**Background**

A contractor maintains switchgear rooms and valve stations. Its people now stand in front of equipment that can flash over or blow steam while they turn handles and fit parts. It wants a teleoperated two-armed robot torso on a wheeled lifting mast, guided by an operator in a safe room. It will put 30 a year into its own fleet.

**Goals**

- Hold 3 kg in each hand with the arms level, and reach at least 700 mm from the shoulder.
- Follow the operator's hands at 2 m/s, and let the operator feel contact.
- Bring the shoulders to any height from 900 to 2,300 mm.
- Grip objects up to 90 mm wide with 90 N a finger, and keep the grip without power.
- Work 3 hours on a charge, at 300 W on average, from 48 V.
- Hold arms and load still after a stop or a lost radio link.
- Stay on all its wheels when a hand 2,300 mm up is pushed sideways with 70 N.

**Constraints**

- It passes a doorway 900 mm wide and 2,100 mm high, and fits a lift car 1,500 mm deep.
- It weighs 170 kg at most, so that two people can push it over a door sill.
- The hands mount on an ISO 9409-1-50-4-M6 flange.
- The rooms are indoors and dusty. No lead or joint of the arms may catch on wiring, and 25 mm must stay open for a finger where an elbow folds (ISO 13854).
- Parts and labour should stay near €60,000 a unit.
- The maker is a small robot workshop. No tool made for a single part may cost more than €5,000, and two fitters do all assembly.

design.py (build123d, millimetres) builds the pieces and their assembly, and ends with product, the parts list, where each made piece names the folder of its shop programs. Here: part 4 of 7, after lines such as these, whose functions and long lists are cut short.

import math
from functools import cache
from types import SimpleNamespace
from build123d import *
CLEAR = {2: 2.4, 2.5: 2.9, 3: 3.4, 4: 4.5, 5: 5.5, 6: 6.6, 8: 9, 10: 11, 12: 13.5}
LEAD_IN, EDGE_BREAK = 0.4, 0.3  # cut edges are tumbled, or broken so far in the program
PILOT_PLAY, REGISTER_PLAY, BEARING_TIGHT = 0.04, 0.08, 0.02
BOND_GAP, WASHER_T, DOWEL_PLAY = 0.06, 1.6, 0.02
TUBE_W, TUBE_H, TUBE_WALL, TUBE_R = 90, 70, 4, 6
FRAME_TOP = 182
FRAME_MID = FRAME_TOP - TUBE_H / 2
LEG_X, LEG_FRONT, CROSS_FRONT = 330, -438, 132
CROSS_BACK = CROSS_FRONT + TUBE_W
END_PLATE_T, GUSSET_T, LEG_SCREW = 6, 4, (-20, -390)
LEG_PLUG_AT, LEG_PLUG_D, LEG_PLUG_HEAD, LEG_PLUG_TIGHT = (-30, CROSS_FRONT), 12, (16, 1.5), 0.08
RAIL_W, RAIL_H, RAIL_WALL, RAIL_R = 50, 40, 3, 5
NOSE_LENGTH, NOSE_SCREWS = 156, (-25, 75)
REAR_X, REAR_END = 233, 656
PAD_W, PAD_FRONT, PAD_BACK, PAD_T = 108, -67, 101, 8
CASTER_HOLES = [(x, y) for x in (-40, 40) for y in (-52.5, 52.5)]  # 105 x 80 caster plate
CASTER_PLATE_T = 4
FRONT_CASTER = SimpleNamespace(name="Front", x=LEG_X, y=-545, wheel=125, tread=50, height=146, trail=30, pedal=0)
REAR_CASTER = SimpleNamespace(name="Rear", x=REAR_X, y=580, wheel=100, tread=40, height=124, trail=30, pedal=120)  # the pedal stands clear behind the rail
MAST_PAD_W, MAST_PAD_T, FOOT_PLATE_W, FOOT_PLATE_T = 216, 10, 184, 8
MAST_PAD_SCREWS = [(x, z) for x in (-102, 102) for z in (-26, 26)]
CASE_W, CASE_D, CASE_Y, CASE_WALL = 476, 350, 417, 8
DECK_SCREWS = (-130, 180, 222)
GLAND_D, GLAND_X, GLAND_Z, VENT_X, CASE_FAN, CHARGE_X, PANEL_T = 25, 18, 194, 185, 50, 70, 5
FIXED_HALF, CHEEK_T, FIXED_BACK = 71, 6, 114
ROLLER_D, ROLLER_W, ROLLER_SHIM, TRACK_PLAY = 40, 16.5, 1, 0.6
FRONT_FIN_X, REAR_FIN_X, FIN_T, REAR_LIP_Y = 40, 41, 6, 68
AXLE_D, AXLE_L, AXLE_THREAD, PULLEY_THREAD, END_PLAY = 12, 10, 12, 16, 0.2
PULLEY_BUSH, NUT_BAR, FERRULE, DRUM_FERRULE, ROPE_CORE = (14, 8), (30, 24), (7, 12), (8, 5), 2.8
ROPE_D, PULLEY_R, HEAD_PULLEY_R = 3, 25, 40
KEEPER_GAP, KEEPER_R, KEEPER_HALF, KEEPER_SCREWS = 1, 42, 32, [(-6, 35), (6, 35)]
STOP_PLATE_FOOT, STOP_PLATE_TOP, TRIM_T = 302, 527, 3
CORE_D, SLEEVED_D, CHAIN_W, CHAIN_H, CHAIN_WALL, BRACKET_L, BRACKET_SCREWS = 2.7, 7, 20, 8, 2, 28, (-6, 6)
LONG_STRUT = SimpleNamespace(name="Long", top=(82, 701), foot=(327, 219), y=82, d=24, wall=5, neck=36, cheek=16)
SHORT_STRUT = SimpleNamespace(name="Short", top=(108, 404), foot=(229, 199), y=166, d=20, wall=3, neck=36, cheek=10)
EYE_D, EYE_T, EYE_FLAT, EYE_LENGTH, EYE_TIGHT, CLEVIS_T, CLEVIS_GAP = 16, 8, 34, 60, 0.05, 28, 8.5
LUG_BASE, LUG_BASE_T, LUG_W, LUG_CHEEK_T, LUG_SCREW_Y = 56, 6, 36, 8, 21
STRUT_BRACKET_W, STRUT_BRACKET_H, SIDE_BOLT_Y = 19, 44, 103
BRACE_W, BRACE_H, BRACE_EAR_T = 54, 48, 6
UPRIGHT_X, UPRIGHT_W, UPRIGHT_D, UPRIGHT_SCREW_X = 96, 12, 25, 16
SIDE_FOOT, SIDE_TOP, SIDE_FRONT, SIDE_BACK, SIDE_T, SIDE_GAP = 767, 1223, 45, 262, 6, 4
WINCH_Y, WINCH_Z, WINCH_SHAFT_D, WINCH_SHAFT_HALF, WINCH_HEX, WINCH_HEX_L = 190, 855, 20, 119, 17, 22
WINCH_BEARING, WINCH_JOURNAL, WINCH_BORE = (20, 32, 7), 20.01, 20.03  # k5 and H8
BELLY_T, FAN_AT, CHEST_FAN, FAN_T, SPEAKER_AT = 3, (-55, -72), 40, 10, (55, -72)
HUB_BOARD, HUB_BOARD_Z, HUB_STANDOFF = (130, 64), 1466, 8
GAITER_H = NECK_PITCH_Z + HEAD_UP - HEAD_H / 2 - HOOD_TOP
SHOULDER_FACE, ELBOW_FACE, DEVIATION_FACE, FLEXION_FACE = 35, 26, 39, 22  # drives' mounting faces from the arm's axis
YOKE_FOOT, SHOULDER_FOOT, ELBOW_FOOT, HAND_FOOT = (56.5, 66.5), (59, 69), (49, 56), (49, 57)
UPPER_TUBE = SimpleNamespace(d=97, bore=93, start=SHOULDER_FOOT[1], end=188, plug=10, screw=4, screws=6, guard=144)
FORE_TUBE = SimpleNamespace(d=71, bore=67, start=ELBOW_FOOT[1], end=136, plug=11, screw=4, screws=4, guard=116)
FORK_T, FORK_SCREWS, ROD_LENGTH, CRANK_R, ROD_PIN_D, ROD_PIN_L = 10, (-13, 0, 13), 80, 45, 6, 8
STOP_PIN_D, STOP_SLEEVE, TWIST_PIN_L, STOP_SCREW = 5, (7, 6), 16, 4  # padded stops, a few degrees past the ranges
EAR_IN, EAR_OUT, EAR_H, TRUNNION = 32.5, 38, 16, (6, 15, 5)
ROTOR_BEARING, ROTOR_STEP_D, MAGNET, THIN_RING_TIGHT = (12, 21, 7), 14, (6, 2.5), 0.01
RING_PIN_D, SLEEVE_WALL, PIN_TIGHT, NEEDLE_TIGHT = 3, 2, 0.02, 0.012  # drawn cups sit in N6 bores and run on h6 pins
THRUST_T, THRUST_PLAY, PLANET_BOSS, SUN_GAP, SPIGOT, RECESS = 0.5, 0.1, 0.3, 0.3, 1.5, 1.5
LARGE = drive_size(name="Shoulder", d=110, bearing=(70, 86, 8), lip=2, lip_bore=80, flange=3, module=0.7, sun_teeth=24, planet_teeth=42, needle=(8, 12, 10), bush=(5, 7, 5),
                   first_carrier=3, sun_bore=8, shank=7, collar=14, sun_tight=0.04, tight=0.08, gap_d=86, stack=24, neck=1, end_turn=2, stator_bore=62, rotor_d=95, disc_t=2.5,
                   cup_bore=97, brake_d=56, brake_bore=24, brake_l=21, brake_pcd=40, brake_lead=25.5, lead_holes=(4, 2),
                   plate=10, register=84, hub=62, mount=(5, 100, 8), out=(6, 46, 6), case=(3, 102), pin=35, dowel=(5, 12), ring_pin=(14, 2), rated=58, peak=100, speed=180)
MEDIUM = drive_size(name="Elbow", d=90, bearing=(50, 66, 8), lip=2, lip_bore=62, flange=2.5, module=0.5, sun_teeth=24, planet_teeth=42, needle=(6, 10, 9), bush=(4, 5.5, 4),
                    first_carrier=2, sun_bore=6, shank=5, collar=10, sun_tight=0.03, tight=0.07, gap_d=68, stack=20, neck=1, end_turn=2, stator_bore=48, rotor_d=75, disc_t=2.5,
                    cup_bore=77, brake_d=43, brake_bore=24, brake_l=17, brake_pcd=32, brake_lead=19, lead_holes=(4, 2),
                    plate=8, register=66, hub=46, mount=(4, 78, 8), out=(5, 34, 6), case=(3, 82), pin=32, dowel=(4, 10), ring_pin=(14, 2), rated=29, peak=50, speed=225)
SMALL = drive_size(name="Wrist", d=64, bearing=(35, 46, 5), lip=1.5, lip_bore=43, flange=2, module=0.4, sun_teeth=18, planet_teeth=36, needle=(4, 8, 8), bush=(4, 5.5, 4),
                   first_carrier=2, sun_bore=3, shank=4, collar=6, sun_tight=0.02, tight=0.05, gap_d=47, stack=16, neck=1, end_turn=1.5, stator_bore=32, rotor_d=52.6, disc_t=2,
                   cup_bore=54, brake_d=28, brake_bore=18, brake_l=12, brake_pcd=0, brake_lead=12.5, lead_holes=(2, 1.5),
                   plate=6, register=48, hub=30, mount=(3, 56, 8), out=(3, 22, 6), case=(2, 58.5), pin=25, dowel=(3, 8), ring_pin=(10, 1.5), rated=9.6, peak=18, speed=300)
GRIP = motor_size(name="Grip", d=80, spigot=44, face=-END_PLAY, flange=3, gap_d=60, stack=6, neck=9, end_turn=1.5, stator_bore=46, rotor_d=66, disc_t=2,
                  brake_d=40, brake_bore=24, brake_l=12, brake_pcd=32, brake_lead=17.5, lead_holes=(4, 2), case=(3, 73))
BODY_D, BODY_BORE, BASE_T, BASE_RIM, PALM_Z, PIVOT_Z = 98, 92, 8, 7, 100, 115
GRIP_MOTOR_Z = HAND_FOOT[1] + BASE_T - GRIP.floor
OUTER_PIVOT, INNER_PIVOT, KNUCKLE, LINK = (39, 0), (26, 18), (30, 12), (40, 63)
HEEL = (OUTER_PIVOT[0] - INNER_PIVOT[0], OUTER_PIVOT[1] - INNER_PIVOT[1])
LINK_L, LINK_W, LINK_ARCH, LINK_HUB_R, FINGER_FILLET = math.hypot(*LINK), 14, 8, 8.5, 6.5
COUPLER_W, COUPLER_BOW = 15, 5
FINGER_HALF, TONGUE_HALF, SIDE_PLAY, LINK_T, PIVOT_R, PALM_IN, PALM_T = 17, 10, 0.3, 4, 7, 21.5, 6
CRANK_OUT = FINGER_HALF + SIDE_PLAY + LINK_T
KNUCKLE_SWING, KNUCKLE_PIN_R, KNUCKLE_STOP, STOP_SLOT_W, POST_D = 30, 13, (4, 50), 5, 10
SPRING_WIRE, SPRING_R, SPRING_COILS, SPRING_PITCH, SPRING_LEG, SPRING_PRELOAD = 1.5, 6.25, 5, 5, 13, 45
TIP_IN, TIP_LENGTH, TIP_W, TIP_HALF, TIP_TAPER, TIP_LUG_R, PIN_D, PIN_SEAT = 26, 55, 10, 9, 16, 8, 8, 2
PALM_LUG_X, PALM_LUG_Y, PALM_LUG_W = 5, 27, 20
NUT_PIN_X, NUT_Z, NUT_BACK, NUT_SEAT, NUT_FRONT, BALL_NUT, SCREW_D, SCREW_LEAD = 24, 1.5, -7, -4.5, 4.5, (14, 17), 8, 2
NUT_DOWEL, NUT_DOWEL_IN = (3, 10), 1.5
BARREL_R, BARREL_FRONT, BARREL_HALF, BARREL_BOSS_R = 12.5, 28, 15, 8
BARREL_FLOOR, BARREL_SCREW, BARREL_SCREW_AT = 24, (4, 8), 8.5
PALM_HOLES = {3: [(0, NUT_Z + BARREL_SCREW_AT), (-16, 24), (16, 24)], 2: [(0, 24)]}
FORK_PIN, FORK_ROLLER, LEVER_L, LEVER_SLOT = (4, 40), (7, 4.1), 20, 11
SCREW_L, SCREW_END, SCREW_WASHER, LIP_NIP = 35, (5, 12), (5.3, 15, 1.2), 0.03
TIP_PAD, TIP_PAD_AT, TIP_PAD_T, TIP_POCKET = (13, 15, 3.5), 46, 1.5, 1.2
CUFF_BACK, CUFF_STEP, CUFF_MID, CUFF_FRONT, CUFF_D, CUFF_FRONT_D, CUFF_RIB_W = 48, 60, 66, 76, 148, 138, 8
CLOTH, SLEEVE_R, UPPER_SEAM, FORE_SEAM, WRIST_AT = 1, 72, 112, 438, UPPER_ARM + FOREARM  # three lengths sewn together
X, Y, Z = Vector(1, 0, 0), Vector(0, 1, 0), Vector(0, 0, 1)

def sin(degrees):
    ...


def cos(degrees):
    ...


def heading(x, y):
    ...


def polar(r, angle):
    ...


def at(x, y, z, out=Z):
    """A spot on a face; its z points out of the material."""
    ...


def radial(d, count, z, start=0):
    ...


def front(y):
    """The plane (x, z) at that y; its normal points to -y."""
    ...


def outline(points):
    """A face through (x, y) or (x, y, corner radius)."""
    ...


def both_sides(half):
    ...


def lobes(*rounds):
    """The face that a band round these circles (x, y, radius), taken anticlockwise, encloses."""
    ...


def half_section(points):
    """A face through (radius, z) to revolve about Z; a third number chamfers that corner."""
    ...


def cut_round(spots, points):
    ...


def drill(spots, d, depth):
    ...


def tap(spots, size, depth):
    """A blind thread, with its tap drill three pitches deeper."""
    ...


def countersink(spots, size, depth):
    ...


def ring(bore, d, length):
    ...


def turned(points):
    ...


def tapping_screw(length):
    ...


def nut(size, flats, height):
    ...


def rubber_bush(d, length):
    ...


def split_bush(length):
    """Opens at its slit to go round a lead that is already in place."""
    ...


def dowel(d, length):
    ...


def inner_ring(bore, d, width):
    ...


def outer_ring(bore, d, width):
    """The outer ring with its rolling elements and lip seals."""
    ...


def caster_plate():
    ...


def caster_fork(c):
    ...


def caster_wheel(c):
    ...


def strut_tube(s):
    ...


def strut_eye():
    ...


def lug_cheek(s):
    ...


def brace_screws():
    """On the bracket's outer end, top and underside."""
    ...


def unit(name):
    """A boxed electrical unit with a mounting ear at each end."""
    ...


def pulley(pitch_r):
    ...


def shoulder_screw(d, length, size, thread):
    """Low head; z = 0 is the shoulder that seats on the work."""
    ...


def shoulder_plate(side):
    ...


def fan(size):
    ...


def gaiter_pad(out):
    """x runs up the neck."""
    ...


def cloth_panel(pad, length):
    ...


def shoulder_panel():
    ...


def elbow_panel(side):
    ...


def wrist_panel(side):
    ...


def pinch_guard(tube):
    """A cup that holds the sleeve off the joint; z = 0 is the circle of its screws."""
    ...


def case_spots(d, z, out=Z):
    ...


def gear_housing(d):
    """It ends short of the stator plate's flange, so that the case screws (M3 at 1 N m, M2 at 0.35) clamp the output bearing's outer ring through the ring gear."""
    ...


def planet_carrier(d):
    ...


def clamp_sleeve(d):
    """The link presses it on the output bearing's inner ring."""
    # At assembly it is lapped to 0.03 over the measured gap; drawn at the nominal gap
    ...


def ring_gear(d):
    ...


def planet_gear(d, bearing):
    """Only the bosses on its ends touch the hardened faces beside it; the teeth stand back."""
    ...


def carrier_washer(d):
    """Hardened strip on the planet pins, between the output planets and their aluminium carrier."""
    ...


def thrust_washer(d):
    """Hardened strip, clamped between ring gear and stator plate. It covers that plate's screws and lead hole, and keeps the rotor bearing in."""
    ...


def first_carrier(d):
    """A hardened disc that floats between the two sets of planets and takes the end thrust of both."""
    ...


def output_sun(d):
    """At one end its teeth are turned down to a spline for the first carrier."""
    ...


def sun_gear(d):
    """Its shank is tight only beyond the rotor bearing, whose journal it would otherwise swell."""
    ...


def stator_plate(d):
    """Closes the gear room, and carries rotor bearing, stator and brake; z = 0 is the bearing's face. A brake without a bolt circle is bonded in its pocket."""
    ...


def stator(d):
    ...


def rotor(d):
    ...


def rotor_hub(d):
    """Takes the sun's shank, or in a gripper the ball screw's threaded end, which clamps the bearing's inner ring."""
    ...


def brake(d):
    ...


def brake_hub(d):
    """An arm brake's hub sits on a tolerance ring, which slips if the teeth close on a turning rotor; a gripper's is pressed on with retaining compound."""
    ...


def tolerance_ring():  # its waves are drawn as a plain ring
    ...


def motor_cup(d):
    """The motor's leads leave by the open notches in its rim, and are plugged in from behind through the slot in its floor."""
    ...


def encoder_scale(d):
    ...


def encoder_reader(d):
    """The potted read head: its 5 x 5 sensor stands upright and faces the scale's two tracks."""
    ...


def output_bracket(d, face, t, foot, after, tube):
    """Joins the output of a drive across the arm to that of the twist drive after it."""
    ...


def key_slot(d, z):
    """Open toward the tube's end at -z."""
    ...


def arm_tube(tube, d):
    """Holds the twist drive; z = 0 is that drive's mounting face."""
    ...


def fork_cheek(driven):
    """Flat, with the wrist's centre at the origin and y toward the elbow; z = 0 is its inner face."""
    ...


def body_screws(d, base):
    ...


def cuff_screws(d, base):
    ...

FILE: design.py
def make_gripper_body():
    base, wall = HAND_FOOT[1] - PALM_Z, GRIP_MOTOR_Z - SPIGOT - PALM_Z
    r, bore, seat = BODY_D / 2, BODY_BORE / 2, GRIP.spigot / 2
    # The stator plate's flange springs the rotor bearing's outer ring against this lip, which takes the ball screw's pull
    lip, floor = ROTOR_BEARING[1] / 2 - 1.25, wall + SPIGOT - LIP_NIP
    with BuildPart() as part:
        revolve(half_section([(lip, 0), (r, 0, 1.5), (r, base - BASE_RIM), (bore, base - BASE_RIM, LEAD_IN), (bore, base + BASE_T), (bore - 0.8, base + BASE_T),
                              (bore - 0.8, wall), (seat, wall, LEAD_IN), (seat, floor), (lip, floor)]), Axis.Z)
        countersink([at(u * PALM_LUG_X, v * PALM_LUG_Y, wall, -Z) for u in (-1, 1) for v in (-1, 1)], 4, -wall)
        drill([Rot(0, 0, 45) * p for p in case_spots(GRIP, 0)], GRIP.case[0], -wall)
        drill([*body_screws(BODY_D, base), *cuff_screws(BODY_D, base)], CLEAR[3], 4)
        key_slot(BODY_D, base - BASE_RIM / 2)
    return part.part


def make_cuff():
    bore, r, step = BODY_D / 2 + 0.15, CUFF_D / 2, CUFF_FRONT_D / 2
    with BuildPart() as part:
        revolve(half_section([(bore, CUFF_BACK), (bore, CUFF_FRONT - 4), (bore + 6, CUFF_FRONT - 4), (bore + 6, CUFF_FRONT), (step, CUFF_FRONT, 1.5), (step, CUFF_MID - 2),
                              (step + 2, CUFF_MID - 2), (step + 2, CUFF_MID), (r + 1, CUFF_MID, 1), (r + 1, CUFF_STEP), (r - CLOTH, CUFF_STEP), (r - CLOTH, CUFF_BACK, 0.6),
                              (r - 3, CUFF_BACK), (r - 3, CUFF_STEP), (step - 2, CUFF_STEP), (step - 2, CUFF_FRONT - 2), (bore + 8, CUFF_FRONT - 2),
                              (bore + 8, CUFF_FRONT - 6), (bore + 1.85, CUFF_FRONT - 6), (bore + 1.85, CUFF_BACK)]), Axis.Z)
        with BuildSketch(Plane.XY.offset(CUFF_FRONT - 4)):
            with PolarLocations(bore + 3.6, 6, 90):
                Rectangle(7, CUFF_RIB_W)
        extrude(amount=3)
        drill(body_screws(CUFF_D, HAND_FOOT[1]), 7, r - bore + 1)  # the body's screws pass right through, and seat on metal
        drill(cuff_screws(CUFF_D, HAND_FOOT[1]), 7, 4)
        drill(cuff_screws(BODY_D + 4, HAND_FOOT[1]), CLEAR[3], 3)
    return part.part


def make_palm_plate():
    back, (ax, az), (bx, bz) = PALM_Z - PIVOT_Z, OUTER_PIVOT, INNER_PIVOT
    boss = PALM_IN - FINGER_HALF - END_PLAY
    pivots = [(s * x, z) for s in (-1, 1) for x, z in (OUTER_PIVOT, INNER_PIVOT)]
    with BuildPart() as part:
        extrude(outline(both_sides([(bx, back, 12), (ax + 8, az - 8, 7), (bx + 12, bz + 11, 9)])), PALM_T)
        with BuildSketch(Plane.XY.offset(PALM_T - 1)):
            with Locations((0, back + 6.5)):
                RectangleRounded(PALM_LUG_W, 13, 2.5)
        extrude(amount=PALM_LUG_Y - PALM_IN - PALM_T + 5)
        with BuildSketch():
            add([lobes((s * bx, bz, 6), (s * (bx + 2), bz + 4.5, 6)) for s in (-1, 1)])
        extrude(amount=-boss)
        drill([at(x, z, -boss, -Z) for x, z in pivots], PIN_D, boss + PIN_SEAT)
        drill([at(x, z, PALM_T) for x, z in pivots], CLEAR[5], PALM_T)
        tap([at(s * PALM_LUG_X, back, PALM_LUG_Y - PALM_IN, -Y) for s in (-1, 1)], 4, 8)
        for d, spots in PALM_HOLES.items():
            drill([at(x, z, PALM_T) for x, z in spots], d, PALM_T)
    return part.part


def pivot_pin(length, collar=()):
    r = (PIN_D - PILOT_PLAY) / 2
    with BuildPart() as part:
        revolve(half_section([(0, -length / 2), (r, -length / 2, LEAD_IN), *collar, (r, length / 2, LEAD_IN), (0, length / 2)]), Axis.Z)
        tap([at(0, 0, s * length / 2, Z * s) for s in (-1, 1)], 5, 10)
    return part.part


def by_knuckle(angle):
    """On the circle of the knuckle's two pins: the coupler's stop pin stands at 90 degrees to the crank, the crank's own pin at 180."""
    return tuple(Vector(KNUCKLE) + polar(KNUCKLE_PIN_R, heading(*KNUCKLE) + angle))[:2]


def make_finger_crank():
    """Its forked lever takes a roller of the nut block, and the ends of its curved slot stop the knuckle."""
    lever, short = Rot(0, 0, heading(NUT_PIN_X - OUTER_PIVOT[0], NUT_Z)), math.degrees((STOP_SLOT_W - KNUCKLE_STOP[0]) / 2 / KNUCKLE_PIN_R)
    slot = [by_knuckle(90 - angle) for angle in (KNUCKLE_SWING - short, KNUCKLE_SWING / 2, short)]
    with BuildPart() as part:
        with BuildSketch() as plan:
            add(lobes((0, 0, PIVOT_R), (*KNUCKLE, PIVOT_R)))
            add(lobes((*KNUCKLE, PIVOT_R), (*slot[0], STOP_SLOT_W), (*slot[-1], STOP_SLOT_W)))
            add(lever * outline([(0, -PIVOT_R), (LEVER_L, -PIVOT_R, 3), (LEVER_L, PIVOT_R, 3), (0, PIVOT_R)]))
            fillet([plan.vertices().sort_by_distance(p)[0] for p in (by_knuckle(135), (0, PIVOT_R))], FINGER_FILLET)
            with Locations(lever * Pos(LEVER_L, 0)):
                SlotOverall(2 * (LEVER_L - LEVER_SLOT), FORK_ROLLER[0] + 0.1, mode=Mode.SUBTRACT)
            SlotArc(Edge.make_three_point_arc(*slot), STOP_SLOT_W, mode=Mode.SUBTRACT)
        extrude(amount=LINK_T / 2, both=True)
        drill([at(0, 0, LINK_T / 2), at(*KNUCKLE, LINK_T / 2)], PIN_D, LINK_T)
        drill([at(*by_knuckle(180), LINK_T / 2)], FORK_PIN[0] - PIN_TIGHT, LINK_T)
    return part.part


def make_finger_coupler():
    bow = SagittaArc(KNUCKLE, LINK, -COUPLER_BOW).edge()
    with BuildPart() as part:
        with BuildSketch():
            SlotArc(bow, COUPLER_W)
            add(lobes((*KNUCKLE, COUPLER_W / 2), (*LINK, COUPLER_W / 2), (*by_knuckle(90), COUPLER_W / 2)))
            SlotArc(bow.trim(0.32, 0.74), COUPLER_W / 2, mode=Mode.SUBTRACT)
        extrude(amount=LINK_T / 2, both=True)
        drill([at(*KNUCKLE, LINK_T / 2), at(*LINK, LINK_T / 2)], 5.1, LINK_T)
        drill([at(*by_knuckle(90), LINK_T / 2)], KNUCKLE_STOP[0] - PIN_TIGHT, LINK_T)
    return part.part


def spring_splay():
    """The angle from each of the knuckle's pins to where the leg that bears on it leaves the coil."""
    return math.degrees(math.acos((SPRING_R + (SPRING_WIRE + KNUCKLE_STOP[0]) / 2) / KNUCKLE_PIN_R))


def spring_wrap():
    return 360 * SPRING_COILS + 90 - 2 * spring_splay()


def make_knuckle_spring():
    """Holds the knuckle on its stop with 0.19 N m, twice what the finger's weight asks; the knuckle winds it up as it opens."""
    height = SPRING_PITCH * spring_wrap() / 360
    with BuildPart() as part:
        with BuildLine() as wire:
            coil = Helix(SPRING_PITCH, height, SPRING_R, (0, 0, -height / 2))
            first = Line(coil @ 0 - Y * SPRING_LEG, coil @ 0)
            Line(coil @ 1, coil @ 1 + polar(SPRING_LEG, spring_wrap() + 90))
        with BuildSketch(Plane(first @ 0, z_dir=Y)):
            Circle(SPRING_WIRE / 2)
        sweep(path=wire.wire(), is_frenet=True)
    return part.part


def make_finger_link():
    """The thick, arched inner link, with y from pivot to pivot. Its tongue lies between the fingertip's lugs."""
    heel = (HEEL[0], LINK_L + HEEL[1])
    with BuildPart() as part:
        with BuildSketch() as plan:
            SlotArc(Edge.make_three_point_arc((0, 0), (LINK_ARCH, LINK_L / 2), (0, LINK_L)), LINK_W)
            Circle(LINK_HUB_R)
            fillet([v for v in plan.vertices() if 0.1 < v.Y < LINK_HUB_R], FINGER_FILLET)
            with Locations((heel[0] + 2, heel[1])):  # room for the heel pin with the fingers closed
                Circle(FINGER_FILLET, mode=Mode.SUBTRACT)
        extrude(amount=FINGER_HALF, both=True)
        lugs = lobes((-2, LINK_L, TIP_LUG_R + 3), (*heel, PIVOT_R + 1), (heel[0] + 10, heel[1], PIVOT_R + 1))
        for z in (-FINGER_HALF, TONGUE_HALF):
            extrude(Plane.XY.offset(z) * lugs, FINGER_HALF - TONGUE_HALF, mode=Mode.SUBTRACT)
        drill([at(0, 0, FINGER_HALF)], PIN_D, 2 * FINGER_HALF)
        drill([at(0, LINK_L, FINGER_HALF)], 6.05, 2 * FINGER_HALF)
    return part.part


def make_fingertip():
    flat, side = TIP_PAD_AT - TIP_PAD[0] / 2 - 3, [(FINGER_HALF, HEEL[1]), (FINGER_HALF, TIP_TAPER), (TIP_HALF, TIP_LENGTH)]
    with BuildPart() as part:
        extrude(outline([(-TIP_LUG_R, 0), (0, 0), HEEL, (HEEL[0] + 6, HEEL[1] + 3), (-3, 33, 40), (TIP_W - TIP_IN, TIP_LENGTH, 1.5), (-TIP_IN, TIP_LENGTH, 1.5), (-TIP_IN, flat, 6),
                         (-TIP_LUG_R, 3, 10)]), FINGER_HALF, both=True)
        extrude(Plane.YZ * outline([(y, z) for z, y in both_sides(side)]), 40, both=True, mode=Mode.INTERSECT)
        extrude(lobes((0, 0, TIP_LUG_R), (*HEEL, PIVOT_R)), CRANK_OUT, both=True)
        with Locations((0, TIP_LUG_R + 1, 0)):
            Box(60, 40, 2 * (TONGUE_HALF + END_PLAY), align=(Align.CENTER, Align.MAX, Align.CENTER), mode=Mode.SUBTRACT)
        with BuildSketch(Plane.YZ.offset(-TIP_IN)):  # for the pad
            with Locations((TIP_PAD_AT, 0)):
                RectangleRounded(*TIP_PAD)
        extrude(amount=TIP_POCKET, mode=Mode.SUBTRACT)
        drill([at(0, 0, CRANK_OUT)], 6 - PIN_TIGHT, 2 * CRANK_OUT)
        drill([at(*HEEL, CRANK_OUT)], PIN_D, 2 * CRANK_OUT)
    return part.part


def make_finger_pad():
    with BuildPart() as part:
        with BuildSketch():
            RectangleRounded(TIP_PAD[0] - 0.4, TIP_PAD[1] - 0.4, TIP_PAD[2])
        extrude(amount=TIP_PAD_T)
    return part.part


def make_nut_block():
    """The crosshead. Gripping pulls the ball nut against the shoulder at the motor's end; a cross dowel keeps it from turning and from lifting off."""
    half = NUT_PIN_X + NUT_FRONT
    with BuildPart() as part:
        extrude(outline(both_sides([(half, NUT_BACK, 4), (half, NUT_FRONT, 4)])), FINGER_HALF, both=True)
        drill([at(0, NUT_FRONT, 0, Y)], BALL_NUT[0] - THIN_RING_TIGHT, NUT_FRONT - NUT_SEAT)
        drill([at(0, NUT_SEAT, 0, Y)], SCREW_D + 0.5, NUT_SEAT - NUT_BACK)
        drill([at(0, 0, FINGER_HALF)], NUT_DOWEL[0] - PIN_TIGHT, FINGER_HALF)
        drill([at(s * NUT_PIN_X, 0, FINGER_HALF) for s in (-1, 1)], FORK_PIN[0] - PIN_TIGHT, 2 * FINGER_HALF)
    return part.part


def make_nut_barrel():
    """Closes over the ball nut and the screw's end, and slides between the palm plates."""
    middle, r, nut_end = BARREL_FRONT - BARREL_R, SCREW_D / 2 + 0.25, NUT_FRONT - NUT_SEAT - BALL_NUT[1] - END_PLAY
    bore, floor = (BALL_NUT[0] + 0.1) / 2, NUT_FRONT - BARREL_FLOOR
    with BuildPart() as part:
        for radius, half in ((BARREL_R, BARREL_HALF), (BARREL_BOSS_R, CRANK_OUT)):
            extrude(lobes((0, 0, radius), (0, middle, radius)), half, both=True)
        split(bisect_by=front(NUT_FRONT), keep=Keep.BOTTOM)
        cut_round([at(0, NUT_FRONT, 0, -Y)], [(0, 0), (bore, 0), (bore, nut_end), (r, nut_end), (r, floor), (0, floor - r * cos(59) / sin(59))])
        drill([at(0, BARREL_SCREW_AT, CRANK_OUT)], BARREL_SCREW[0], CRANK_OUT)
        drill([at(0, BARREL_SCREW_AT, CRANK_OUT)], CLEAR[BARREL_SCREW[0]], 5)
    return part.part


def make_fork_roller():
    """Runs greased on its hardened pin, between nut block and palm plate."""
    bore, r = (FORK_PIN[0] + PILOT_PLAY) / 2, FORK_ROLLER[0] / 2
    return turned([(bore, 0), (r, 0, 0.1), (r, FORK_ROLLER[1], 0.1), (bore, FORK_ROLLER[1])])


# The pieces that come in several sizes or hands

def make_arm_sleeve_panel_shoulder_a():
    return shoulder_panel()


def make_arm_sleeve_panel_shoulder_b():
    with BuildPart() as part:
        mirror(shoulder_panel(), Plane.XY)
    return part.part


def make_arm_sleeve_panel_wrist_a():
    return wrist_panel(1)


def make_arm_sleeve_panel_wrist_b():
    return wrist_panel(-1)


def make_arm_sleeve_panel_elbow_a():
    return elbow_panel(1)


def make_arm_sleeve_panel_elbow_b():
    return elbow_panel(-1)


def make_cloth_gaiter_panel():
    return cloth_panel(gaiter_pad, GAITER_H)


def make_front_caster_plate():
    return caster_plate()


def make_front_caster_fork():
    return caster_fork(FRONT_CASTER)


def make_front_caster_wheel():
    return caster_wheel(FRONT_CASTER)


def make_nut_m8():
    return nut(8, 13, 6.8)


def make_rear_caster_plate():
    return caster_plate()


def make_rear_caster_fork():
    return caster_fork(REAR_CASTER)


def make_rear_caster_wheel():
    return caster_wheel(REAR_CASTER)


def make_cable_bush_30x5():
    return rubber_bush(30, 5)


def make_short_strut_cheek():
    return lug_cheek(SHORT_STRUT)


def make_short_strut():
    return strut_tube(SHORT_STRUT)


def make_strut_eye():
    return strut_eye()


def make_yellow_strut_eye():
    return strut_eye()


def make_washer_m8():
    return ring(8.4, 16, WASHER_T)


def make_long_strut_cheek():
    return lug_cheek(LONG_STRUT)


def make_long_strut():
    return strut_tube(LONG_STRUT)


def make_axle_screw():
    return shoulder_screw(AXLE_D, AXLE_L, 10, AXLE_THREAD)


def make_thin_nut_m10():
    return nut(10, 16, 5)


def make_rope_pulley():
    return pulley(PULLEY_R)


def make_pulley_bush():
    return ring(AXLE_D + 0.06, PULLEY_BUSH[0] + 0.08, PULLEY_BUSH[1])


def make_pulley_screw():
    return shoulder_screw(AXLE_D, AXLE_L, 10, PULLEY_THREAD)


def make_cable_bush_24x4():
    return rubber_bush(24, 4)


def make_washer_m4():
    return ring(4.3, 9, 0.8)


def make_head_pulley():
    return pulley(HEAD_PULLEY_R)


def make_washer_m10():
    return ring(10.5, 20, 2)


def make_pulley_sleeve():
    return ring(10.1, AXLE_D, AXLE_L)


def make_rope_ferrule():
    return ring(ROPE_CORE, *FERRULE)


def make_spacer_washer():
    return ring(8.4, 21, SIDE_GAP)


def make_spacer_ring():
    return ring(WINCH_SHAFT_D + 0.1, 24, SIDE_T + TRIM_T + 1)


def make_winch_bearing_outer_ring():
    return outer_ring(*WINCH_BEARING)


def make_winch_bearing_inner_ring():
    return inner_ring(*WINCH_BEARING)


def make_battery():
    return unit("Battery")


def make_computer():
    return unit("Computer")


def make_ethernet_switch():
    return unit("Ethernet switch")


def make_radio():
    return unit("Radio")


def make_safety_relay():
    return unit("Safety relay")


def make_contactor():
    return unit("Contactor")


def make_converter_24_v():
    return unit("Converter 24 V")


def make_converter_12_v():
    return unit("Converter 12 V")


def make_main_fuse():
    return unit("Main fuse")


def make_winch_driver():
    return unit("Winch driver")


def make_brake_chopper():
    return unit("Brake chopper")


def make_fuse_block():
    return unit("Fuse block")


def make_case_fan():
    return fan(CASE_FAN)


def make_panel_nut_m22():
    return nut(22, 27, 4)


def make_panel_nut_m16():
    return nut(16, 20, 4)


def make_rubber_buffer():
    return turned([(0, -7), (3, -7), (3, 0), (11, 0), (11, 28, 5), (0, 28)])


def make_rubber_pad():
    return turned([(0, -4), (6, -4, 1), (6, 0), (0, 0)])


def make_board_spacer():
    return ring(3.2, 6, HUB_STANDOFF)


def make_left_shoulder_plate():
    return shoulder_plate(1)


def make_shoulder_gear_housing():
    return gear_housing(LARGE)


def make_shoulder_bearing_outer_ring():
    return outer_ring(*LARGE.bearing)


def make_shoulder_bearing_inner_ring():
    return inner_ring(*LARGE.bearing)


def make_shoulder_planet_carrier():
    return planet_carrier(LARGE)


def make_shoulder_planet_pin():
    return dowel(LARGE.needle[0], LARGE.pin)


def make_shoulder_ring_gear():
    return ring_gear(LARGE)


def make_shoulder_planet_gear():
    return planet_gear(LARGE, LARGE.needle)


def make_shoulder_first_planet():
    return planet_gear(LARGE, LARGE.bush)


def make_shoulder_first_carrier():
    return first_carrier(LARGE)


def make_shoulder_output_sun():
    return output_sun(LARGE)


def make_shoulder_carrier_washer():
    return carrier_washer(LARGE)


def make_shoulder_thrust_washer():
    return thrust_washer(LARGE)


def make_shoulder_needle_bearing():
    return ring(LARGE.needle[0] + 0.02, *LARGE.needle[1:])


def make_shoulder_stator_plate():
    return stator_plate(LARGE)


def make_rotor_bearing_outer_ring():
    return outer_ring(*ROTOR_BEARING)


def make_rotor_bearing_inner_ring():
    return inner_ring(*ROTOR_BEARING)


def make_shoulder_stator():
    return stator(LARGE)


def make_shoulder_rotor_hub():
    return rotor_hub(LARGE)


def make_shoulder_rotor():
    return rotor(LARGE)


def make_encoder_magnet():
    return dowel(*MAGNET)


def make_shoulder_brake():
    return brake(LARGE)


def make_shoulder_brake_hub():
    return brake_hub(LARGE)


def make_shoulder_sun_gear():
    return sun_gear(LARGE)


def make_shoulder_motor_cup():
    return motor_cup(LARGE)


def make_shoulder_clamp_sleeve():
    return clamp_sleeve(LARGE)


def make_shoulder_encoder_reader():
    return encoder_reader(LARGE)


def make_shoulder_encoder_scale():
    return encoder_scale(LARGE)


def make_right_shoulder_plate():
    return shoulder_plate(-1)


def make_cable_bush_24x10():
    return rubber_bush(24, 10)


def make_fan():
    return fan(CHEST_FAN)


def make_speaker():
    return turned([(0, 3), (16, 1), (16, 0), (18, 0), (18, 4), (10, 6), (10, 10), (0, 10)])


def make_washer_m12():
    return ring(13, 24, 2.5)


def make_microphone():
    return dowel(9.7, 4.5)


def make_tapping_screw():
    return tapping_screw(9.5)


def make_upper_arm_tube():
    return arm_tube(UPPER_TUBE, MEDIUM)


def make_elbow_gear_housing():
    return gear_housing(MEDIUM)


def make_elbow_bearing_outer_ring():
    return outer_ring(*MEDIUM.bearing)


def make_elbow_bearing_inner_ring():
    return inner_ring(*MEDIUM.bearing)


def make_elbow_planet_carrier():
    return planet_carrier(MEDIUM)


def make_elbow_planet_pin():
    return dowel(MEDIUM.needle[0], MEDIUM.pin)


def make_elbow_ring_gear():
    return ring_gear(MEDIUM)


def make_elbow_planet_gear():
    return planet_gear(MEDIUM, MEDIUM.needle)


def make_elbow_first_planet():
    return planet_gear(MEDIUM, MEDIUM.bush)


def make_elbow_first_carrier():
    return first_carrier(MEDIUM)


def make_elbow_output_sun():
    return output_sun(MEDIUM)


def make_elbow_carrier_washer():
    return carrier_washer(MEDIUM)


def make_elbow_thrust_washer():
    return thrust_washer(MEDIUM)


def make_elbow_needle_bearing():
    return ring(MEDIUM.needle[0] + 0.02, *MEDIUM.needle[1:])


def make_elbow_stator_plate():
    return stator_plate(MEDIUM)


def make_elbow_stator():
    return stator(MEDIUM)


def make_elbow_rotor_hub():
    return rotor_hub(MEDIUM)


def make_elbow_rotor():
    return rotor(MEDIUM)


def make_elbow_brake():
    return brake(MEDIUM)


def make_elbow_brake_hub():
    return brake_hub(MEDIUM)


def make_elbow_sun_gear():
    return sun_gear(MEDIUM)


def make_elbow_motor_cup():
    return motor_cup(MEDIUM)


def make_elbow_clamp_sleeve():
    return clamp_sleeve(MEDIUM)


def make_elbow_encoder_reader():
    return encoder_reader(MEDIUM)


def make_elbow_encoder_scale():
    return encoder_scale(MEDIUM)


def make_shoulder_bracket():
    return output_bracket(LARGE, SHOULDER_FACE, 11, SHOULDER_FOOT, MEDIUM, UPPER_TUBE)


def make_upper_pinch_guard():
    return pinch_guard(UPPER_TUBE)


def make_forearm_tube():
    return arm_tube(FORE_TUBE, SMALL)


def make_wrist_gear_housing():
    return gear_housing(SMALL)


def make_wrist_bearing_outer_ring():
    return outer_ring(*SMALL.bearing)


def make_wrist_bearing_inner_ring():
    return inner_ring(*SMALL.bearing)


def make_wrist_planet_carrier():
    return planet_carrier(SMALL)


def make_wrist_planet_pin():
    return dowel(SMALL.needle[0], SMALL.pin)


def make_wrist_ring_gear():
    return ring_gear(SMALL)


def make_wrist_planet_gear():
    return planet_gear(SMALL, SMALL.needle)


def make_wrist_first_planet():
    return planet_gear(SMALL, SMALL.bush)


def make_wrist_first_carrier():
    return first_carrier(SMALL)


def make_wrist_output_sun():
    return output_sun(SMALL)


def make_wrist_carrier_washer():
    return carrier_washer(SMALL)


def make_wrist_thrust_washer():
    return thrust_washer(SMALL)


def make_wrist_needle_bearing():
    return ring(SMALL.needle[0] + 0.02, *SMALL.needle[1:])


def make_wrist_stator_plate():
    return stator_plate(SMALL)


def make_wrist_stator():
    return stator(SMALL)


def make_wrist_rotor_hub():
    return rotor_hub(SMALL)


def make_wrist_rotor():
    return rotor(SMALL)


def make_wrist_brake():
    return brake(SMALL)


def make_wrist_brake_hub():
    return brake_hub(SMALL)


def make_wrist_sun_gear():
    return sun_gear(SMALL)


def make_wrist_motor_cup():
    return motor_cup(SMALL)


def make_wrist_clamp_sleeve():
    return clamp_sleeve(SMALL)


def make_wrist_encoder_reader():
    return encoder_reader(SMALL)


def make_wrist_encoder_scale():
    return encoder_scale(SMALL)


def make_elbow_bracket():
    return output_bracket(MEDIUM, ELBOW_FACE, 10, ELBOW_FOOT, SMALL, FORE_TUBE)


def make_forearm_pinch_guard():
    return pinch_guard(FORE_TUBE)


def make_driven_cheek():
    return fork_cheek(True)


def make_trunnion_bearing_outer_ring():
    return outer_ring(*TRUNNION)


def make_trunnion_bearing_inner_ring():
    return inner_ring(*TRUNNION)


def make_shim_ring():
    return ring(6.05, 8, DEVIATION_FACE - EAR_OUT)


def make_idle_cheek():
    return fork_cheek(False)


def make_rod_pin():
    return shoulder_screw(ROD_PIN_D - PILOT_PLAY, ROD_PIN_L, 5, 5)


def make_ball_nut():
    with BuildPart() as part:
        add(ring(SCREW_D + 0.1, *BALL_NUT))
        drill(radial(BALL_NUT[0], 1, -NUT_SEAT, -90), NUT_DOWEL[0] + 0.1, NUT_DOWEL_IN)
    return part.part


def make_ball_screw():
    """A key in its front end holds it while the rotor is screwed on."""
    r, length, shoulder = SCREW_END[0] / 2, SCREW_END[1], SCREW_WASHER[2]
    with BuildPart() as part:
        revolve(half_section([(0, -length), (r, -length, LEAD_IN), (r, shoulder), (SCREW_D / 2, shoulder), (SCREW_D / 2, SCREW_L, 0.5), (0, SCREW_L)]), Axis.Z)
        with BuildSketch(Plane.XY.offset(SCREW_L)):
            RegularPolygon(2, 6, major_radius=False)
        extrude(amount=-3, mode=Mode.SUBTRACT)
    return part.part


def make_heel_pin():
    return pivot_pin(2 * PALM_IN)


def make_knuckle_post():
    """The cranks turn on its ends, and the spring lies round its middle."""
    r, half = (PIN_D - PILOT_PLAY) / 2, FINGER_HALF + END_PLAY
    return pivot_pin(2 * PALM_IN, [(r, -half), (POST_D / 2, -half), (POST_D / 2, half), (r, half)])


def make_palm_pin():
    return pivot_pin(2 * (PALM_IN + PIN_SEAT))


def make_split_cable_bush_16x10():
    return split_bush(LARGE.plate)


def make_split_cable_bush_16x2():
    return split_bush(2)


def make_stop_buffer():
    return ring(STOP_PIN_D + BOND_GAP, *STOP_SLEEVE)


def make_shoulder_tolerance_ring():
    return tolerance_ring()


def make_elbow_tolerance_ring():
    return tolerance_ring()


def make_wrist_tolerance_ring():
    return tolerance_ring()


def make_grip_stator_plate():
    return stator_plate(GRIP)


def make_grip_stator():
    return stator(GRIP)


def make_grip_rotor_hub():
    return rotor_hub(GRIP)


def make_grip_rotor():
    return rotor(GRIP)


def make_grip_brake():
    return brake(GRIP)


def make_grip_brake_hub():
    return brake_hub(GRIP)


def make_ball_screw_washer():
    return ring(*SCREW_WASHER)


def make_roller_shim():
    return ring(10.1, 16, ROLLER_SHIM)


def make_drum_ferrule():
    return ring(ROPE_CORE, *DRUM_FERRULE)


def make_sensor_nut():
    return nut(8, 13, 4)


# Where each copy stands, what it belongs to and when it goes in

places, bodies, order = {}, {"frame": []}, []
joins, joints, couples, loops, drives, stops, springs, slings, cables, tools, wheels = ([] for _ in range(11))
WORLD = Location()


def point(frame, x=0, y=0, z=0):
    return [round(v, 3) for v in (frame * Pos(x, y, z)).position]


def way(frame, v=Z):
    return [round(c, 6) for c in (frame * Pos(v)).position - frame.position]


def place(piece, spot, body):
    places.setdefault(piece, []).append(spot)
    bodies.setdefault(body, []).append(f"{piece}-{len(places[piece])}")
    return bodies[body][-1]


def step(steps, copies, direction, travel):
    steps.append({"put": copies, "from": list(direction), "travel": travel} if steps else {"put": copies})


def fit(steps, piece, spot, body="frame", side=Z, travel=40, to=None, by=None):
    """One copy, brought in from that side of its own frame, and joined to another if need be."""
    name = place(piece, spot, body)
    step(steps, [name], way(spot, side), travel)
    if to:
        joins.append([name, to, by])
    return name


def fit_all(steps, piece, spots, body="frame", travel=20, side=Z):
    names = [place(piece, spot, body) for spot in spots]
    for direction in dict.fromkeys(tuple(way(spot, side)) for spot in spots):
        step(steps, [n for n, spot in zip(names, spots) if tuple(way(spot, side)) == direction], direction, travel)
    return names


def fit_unit(steps, parts, spot, side=Z, travel=40):
    """The fixed and the moving part of a bought unit, each on its body."""
    names = [place(piece, spot, body) for piece, body in parts]
    step(steps, names, way(spot, side), travel)
    return names


def screws(steps, kind, size, length, spots, body="frame", frame=WORLD):
    """Every thread in metal that has no lock nut goes in with a medium thread locker."""
    return fit_all(steps, f"{kind} screw M{size}x{length}", [frame * spot for spot in spots], body, length + 12)


def group(steps, name, inner, direction, travel, *then):
    """Built aside and brought in along one direction, or along further moves too."""
    steps.append({"group": name, "steps": inner})
    moves = {"path": [list(Vector(direction) * travel), *then]} if then else {"from": list(direction), "travel": travel}
    steps.append({"put": ["@" + name], **moves})


def hinge(name, on, moves, frame, axis=Z, **more):
    joints.append({"name": name, "type": "hinge", "on": on, "moves": moves, "at": point(frame), "axis": way(frame, axis), **more})


def cable(d, *stages, finish="black rubber"):
    """Each stage is a body, a frame and points in that frame."""
    through = [(body, Vector(point(frame, *p))) for body, frame, *points in stages for p in points]
    along = lambda k: (through[min(k + 1, len(through) - 1)][1] - through[max(k - 1, 0)][1]).normalized()
    cables.append({"d": d, "finish": finish, "through": [[body, list(p), [round(v, 3) for v in along(k)]] for k, (body, p) in enumerate(through)]})


def rivet_nuts(steps, wall, spots, frame=WORLD):
    joins.extend([name, wall, "crimp"] for name in fit_all(steps, "Rivet nut", [frame * spot for spot in spots]))


def cable_bush(steps, wall, d, length, spot, body):
    """Lines a hole that a cable moves in."""
    fit(steps, f"Cable bush {d}x{length}", spot * Pos(0, 0, -length), body, travel=length + 4, to=wall, by="glue")

def lay_base():
    cross = fit(order, "Cross tube", Pos(0, CROSS_FRONT + TUBE_W / 2, FRAME_MID))
    fit(order, "Mast pad", at(0, CROSS_FRONT, FRAME_MID, -Y), to=cross, by="weld")  # MIG, in a jig
    for s in (1, -1):
        leg = fit(order, "Leg", Pos(s * LEG_X, CROSS_BACK, FRAME_MID) * Rot(0, 90 - 90 * s, 0), side=X, to=cross, by="weld")
        fit(order, "Leg end plate", at(s * LEG_X, CROSS_BACK, FRAME_MID, Y), to=leg, by="weld")
        end = fit(order, "Leg end plate", at(s * LEG_X, LEG_FRONT, FRAME_MID, -Y), to=leg, by="weld")
        rail = fit(order, "Rear rail", Pos(s * REAR_X, REAR_END, FRAME_TOP - RAIL_W / 2), side=Y, to=cross, by="weld")
        for strut, tube in ((LONG_STRUT, leg), (SHORT_STRUT, cross)):
            rivet_nuts(order, tube, [at(s * strut.foot[0], strut.y + k * LUG_SCREW_Y, FRAME_TOP) for k in (-1, 1)])
        rivet_nuts(order, cross, [at(s * UPRIGHT_X + k * UPRIGHT_SCREW_X, SHORT_STRUT.y, FRAME_TOP) for k in (-1, 1)])
        rivet_nuts(order, rail, [at(s * REAR_X, CASE_Y + y, FRAME_TOP) for y in DECK_SCREWS])
        for c, pad, carrier in ((FRONT_CASTER, "Caster pad", end), (REAR_CASTER, "Rear caster pad", rail)):
            fit(order, pad, Pos(s * c.x, c.y, c.height), side=-Z, travel=50, to=carrier, by="weld")
    screws(order, "Black button", 4, 8, [at(x, CROSS_FRONT - MAST_PAD_T, FRAME_MID + z, -Y) for x, z in MAST_PAD_SCREWS])
    for s, hand in ((1, "left"), (-1, "right")):
        pad = Pos(s * LEG_X, FRONT_CASTER.y, FRONT_CASTER.height)
        nose = pad * Pos(0, PAD_BACK - 1, PAD_T + RAIL_H / 2)
        tube = fit(aside := [], "Leg nose", nose)
        rivet_nuts(aside, tube, [at(0, y, PAD_T, -Z) for y in NOSE_SCREWS], pad)
        group(order, hand + " nose", aside, Z, 40)
        screws(order, "Countersunk", 6, 20, [at(0, y, 0, -Z) for y in NOSE_SCREWS], frame=pad)
        screws(order, "Button", 4, 8, [at(s * (LEG_X + LEG_SCREW[0]), LEG_SCREW[1], FRAME_TOP)])  # closes the tube's vent
        fit(order, "Blanking plug", Pos(s * (LEG_X + LEG_PLUG_AT[0]), LEG_PLUG_AT[1], FRAME_TOP), to=f"Leg-{1 if s > 0 else 2}", by="press")
        fit(order, "Tube plug", nose * at(0, -NOSE_LENGTH, 0, -Y), to=tube, by="press")
        for c in (FRONT_CASTER, REAR_CASTER):
            name, top = f"{hand} {c.name.lower()}", Pos(s * c.x, c.y, c.height)
            axle = at(s * c.x, c.y + c.trail, c.wheel / 2, X)
            parts = [place(f"{c.name} caster plate", top, "frame"), place(f"{c.name} caster fork", top, name + " fork"), place(f"{c.name} caster wheel", axle, name + " wheel")]
            step(order, parts, -Z, 50)
            screws(order, "Button", 8, 20, [at(x, y, PAD_T) for x, y in CASTER_HOLES], frame=top)
            fit_all(order, "Nut M8", [top * at(x, y, -CASTER_PLATE_T, -Z) for x, y in CASTER_HOLES], travel=12)
            hinge(name + " swivel", "frame", name + " fork", top)
            hinge(name + " wheel", name + " fork", name + " wheel", axle)
            wheels.append([name + " wheel", parts[2]])


def idler(steps, name, on, seat):
    """A roller on a shoulder screw, which is screwed into its fin and locked by a nut behind it."""
    fit(steps, "Roller shim", seat, on)
    wheel = fit(steps, "Mast roller", seat * Pos(0, 0, ROLLER_SHIM + END_PLAY), name)
    fit(steps, "Axle screw", seat * Pos(0, 0, ROLLER_SHIM), on, travel=25)
    fit(steps, "Thin nut M10", seat * at(0, 0, -FIN_T, -Z), on, travel=AXLE_THREAD - FIN_T + 1)
    hinge(name, on, name, seat)
    return wheel


def sheave(steps, piece, name, on, seat, direction, travel, axle=True):
    wheel = fit(pressed := [], piece, seat * Pos(0, 0, END_PLAY), name)
    fit(pressed, "Pulley bush", seat * Pos(0, 0, (AXLE_L - PULLEY_BUSH[1]) / 2), name, travel=12, to=wheel, by="press")
    group(steps, "bushed " + name, pressed, direction, travel)
    if axle:
        fit(steps, "Pulley screw", seat, on, travel=28)
    hinge(name, on, name, seat)


def rope_keeper(steps, seat, length, body):
    fit(steps, "Rope keeper", seat, body)
    screws(steps, "Countersunk", 4, length, [at(x, y, AXLE_L) for x, y in KEEPER_SCREWS], body, seat)


def chain_brackets(steps, lanes, y, z, out, body):
    """One for the power harness's chain and one for the data harness's."""
    spots = [at(x, y, z, out) for x in lanes]
    fit_all(steps, "Chain bracket", spots, body)
    screws(steps, "Countersunk", 3, 6, [spot * Pos(0, k, CHAIN_WALL) for spot in spots for k in BRACKET_SCREWS], body)


def lay_struts():
    for s in (1, -1):
        turn = Rot(0, 90 - 90 * s, 0)
        top = Pos(s * LONG_STRUT.top[0], LONG_STRUT.y, LONG_STRUT.top[1])
        fit(order, "Strut bracket", top * turn, side=X)
        screws(order, "Button", 8, 30, [at(s * (FIXED_HALF + STRUT_BRACKET_W), SIDE_BOLT_Y, LONG_STRUT.top[1], X * s)])
        post, foot = [], Pos(s * UPRIGHT_X, SHORT_STRUT.y, FRAME_TOP)
        plate = fit(post, "Upright foot", foot)
        bar = fit(post, "Upright", foot * Pos(0, 0, LUG_BASE_T), to=plate, by="weld")
        brace = Pos(s * SHORT_STRUT.top[0], SHORT_STRUT.y, SHORT_STRUT.top[1]) * turn
        fit(post, "Brace bracket", brace, side=Z * s, to=bar, by="weld")
        group(order, f"brace post {s:+}", post, X * s, 60)
        screws(order, "Button", 6, 20, [at(k * UPRIGHT_SCREW_X, 0, LUG_BASE_T) for k in (-1, 1)], frame=foot)
        screws(order, "Button", 8, 16, [at(s * (FIXED_HALF + BRACE_EAR_T), SIDE_BOLT_Y, SHORT_STRUT.top[1], X * s)])
        screws(order, "Button", 5, 6, brace_screws(), frame=brace)
        for strut in (SHORT_STRUT, LONG_STRUT):
            top, foot = (Vector(s * x, strut.y, z) for x, z in (strut.top, strut.foot))
            lug = Pos(foot.X, foot.Y, FRAME_TOP)
            clevis, outer = [], CLEVIS_GAP / 2 + LUG_CHEEK_T
            plate = fit(clevis, "Lug base", lug)
            for k in (-1, 1):
                fit(clevis, f"{strut.name} strut cheek", at(foot.X, foot.Y + (outer if k > 0 else -CLEVIS_GAP / 2), foot.Z, -Y), side=Y, to=plate, by="weld")
            group(order, f"{strut.name} lug {s:+}", clevis, Z, 40)
            screws(order, "Button", 6, 20, [at(0, k * LUG_SCREW_Y, LUG_BASE_T) for k in (-1, 1)], frame=lug)
            along = lambda a, b: Plane(a, x_dir=Y.cross(b - a), z_dir=b - a).location
            parts = []
            tube = fit(parts, f"{strut.name} strut", along((top + foot) / 2, top))
            fit(parts, "Strut eye", along(foot, top), side=-Z, to=tube, by="press")
            fit(parts, "Yellow strut eye", along(top, foot), side=-Z, to=tube, by="press")
            group(order, f"{strut.name} strut {s:+}", parts, Vector(s, 0, 0.5).normalized(), 70)
            fit(order, "Washer M8", bolt := at(top.X, top.Y - CLEVIS_T / 2, top.Z, -Y))
            screws(order, "Cap", 8, 30, [bolt * Pos(0, 0, WASHER_T)])
            screws(order, "Cap", 8, 35, [at(foot.X, foot.Y - outer, foot.Z, -Y)])
            fit(order, "Lock nut M8", at(foot.X, foot.Y + outer, foot.Z, Y), travel=14)
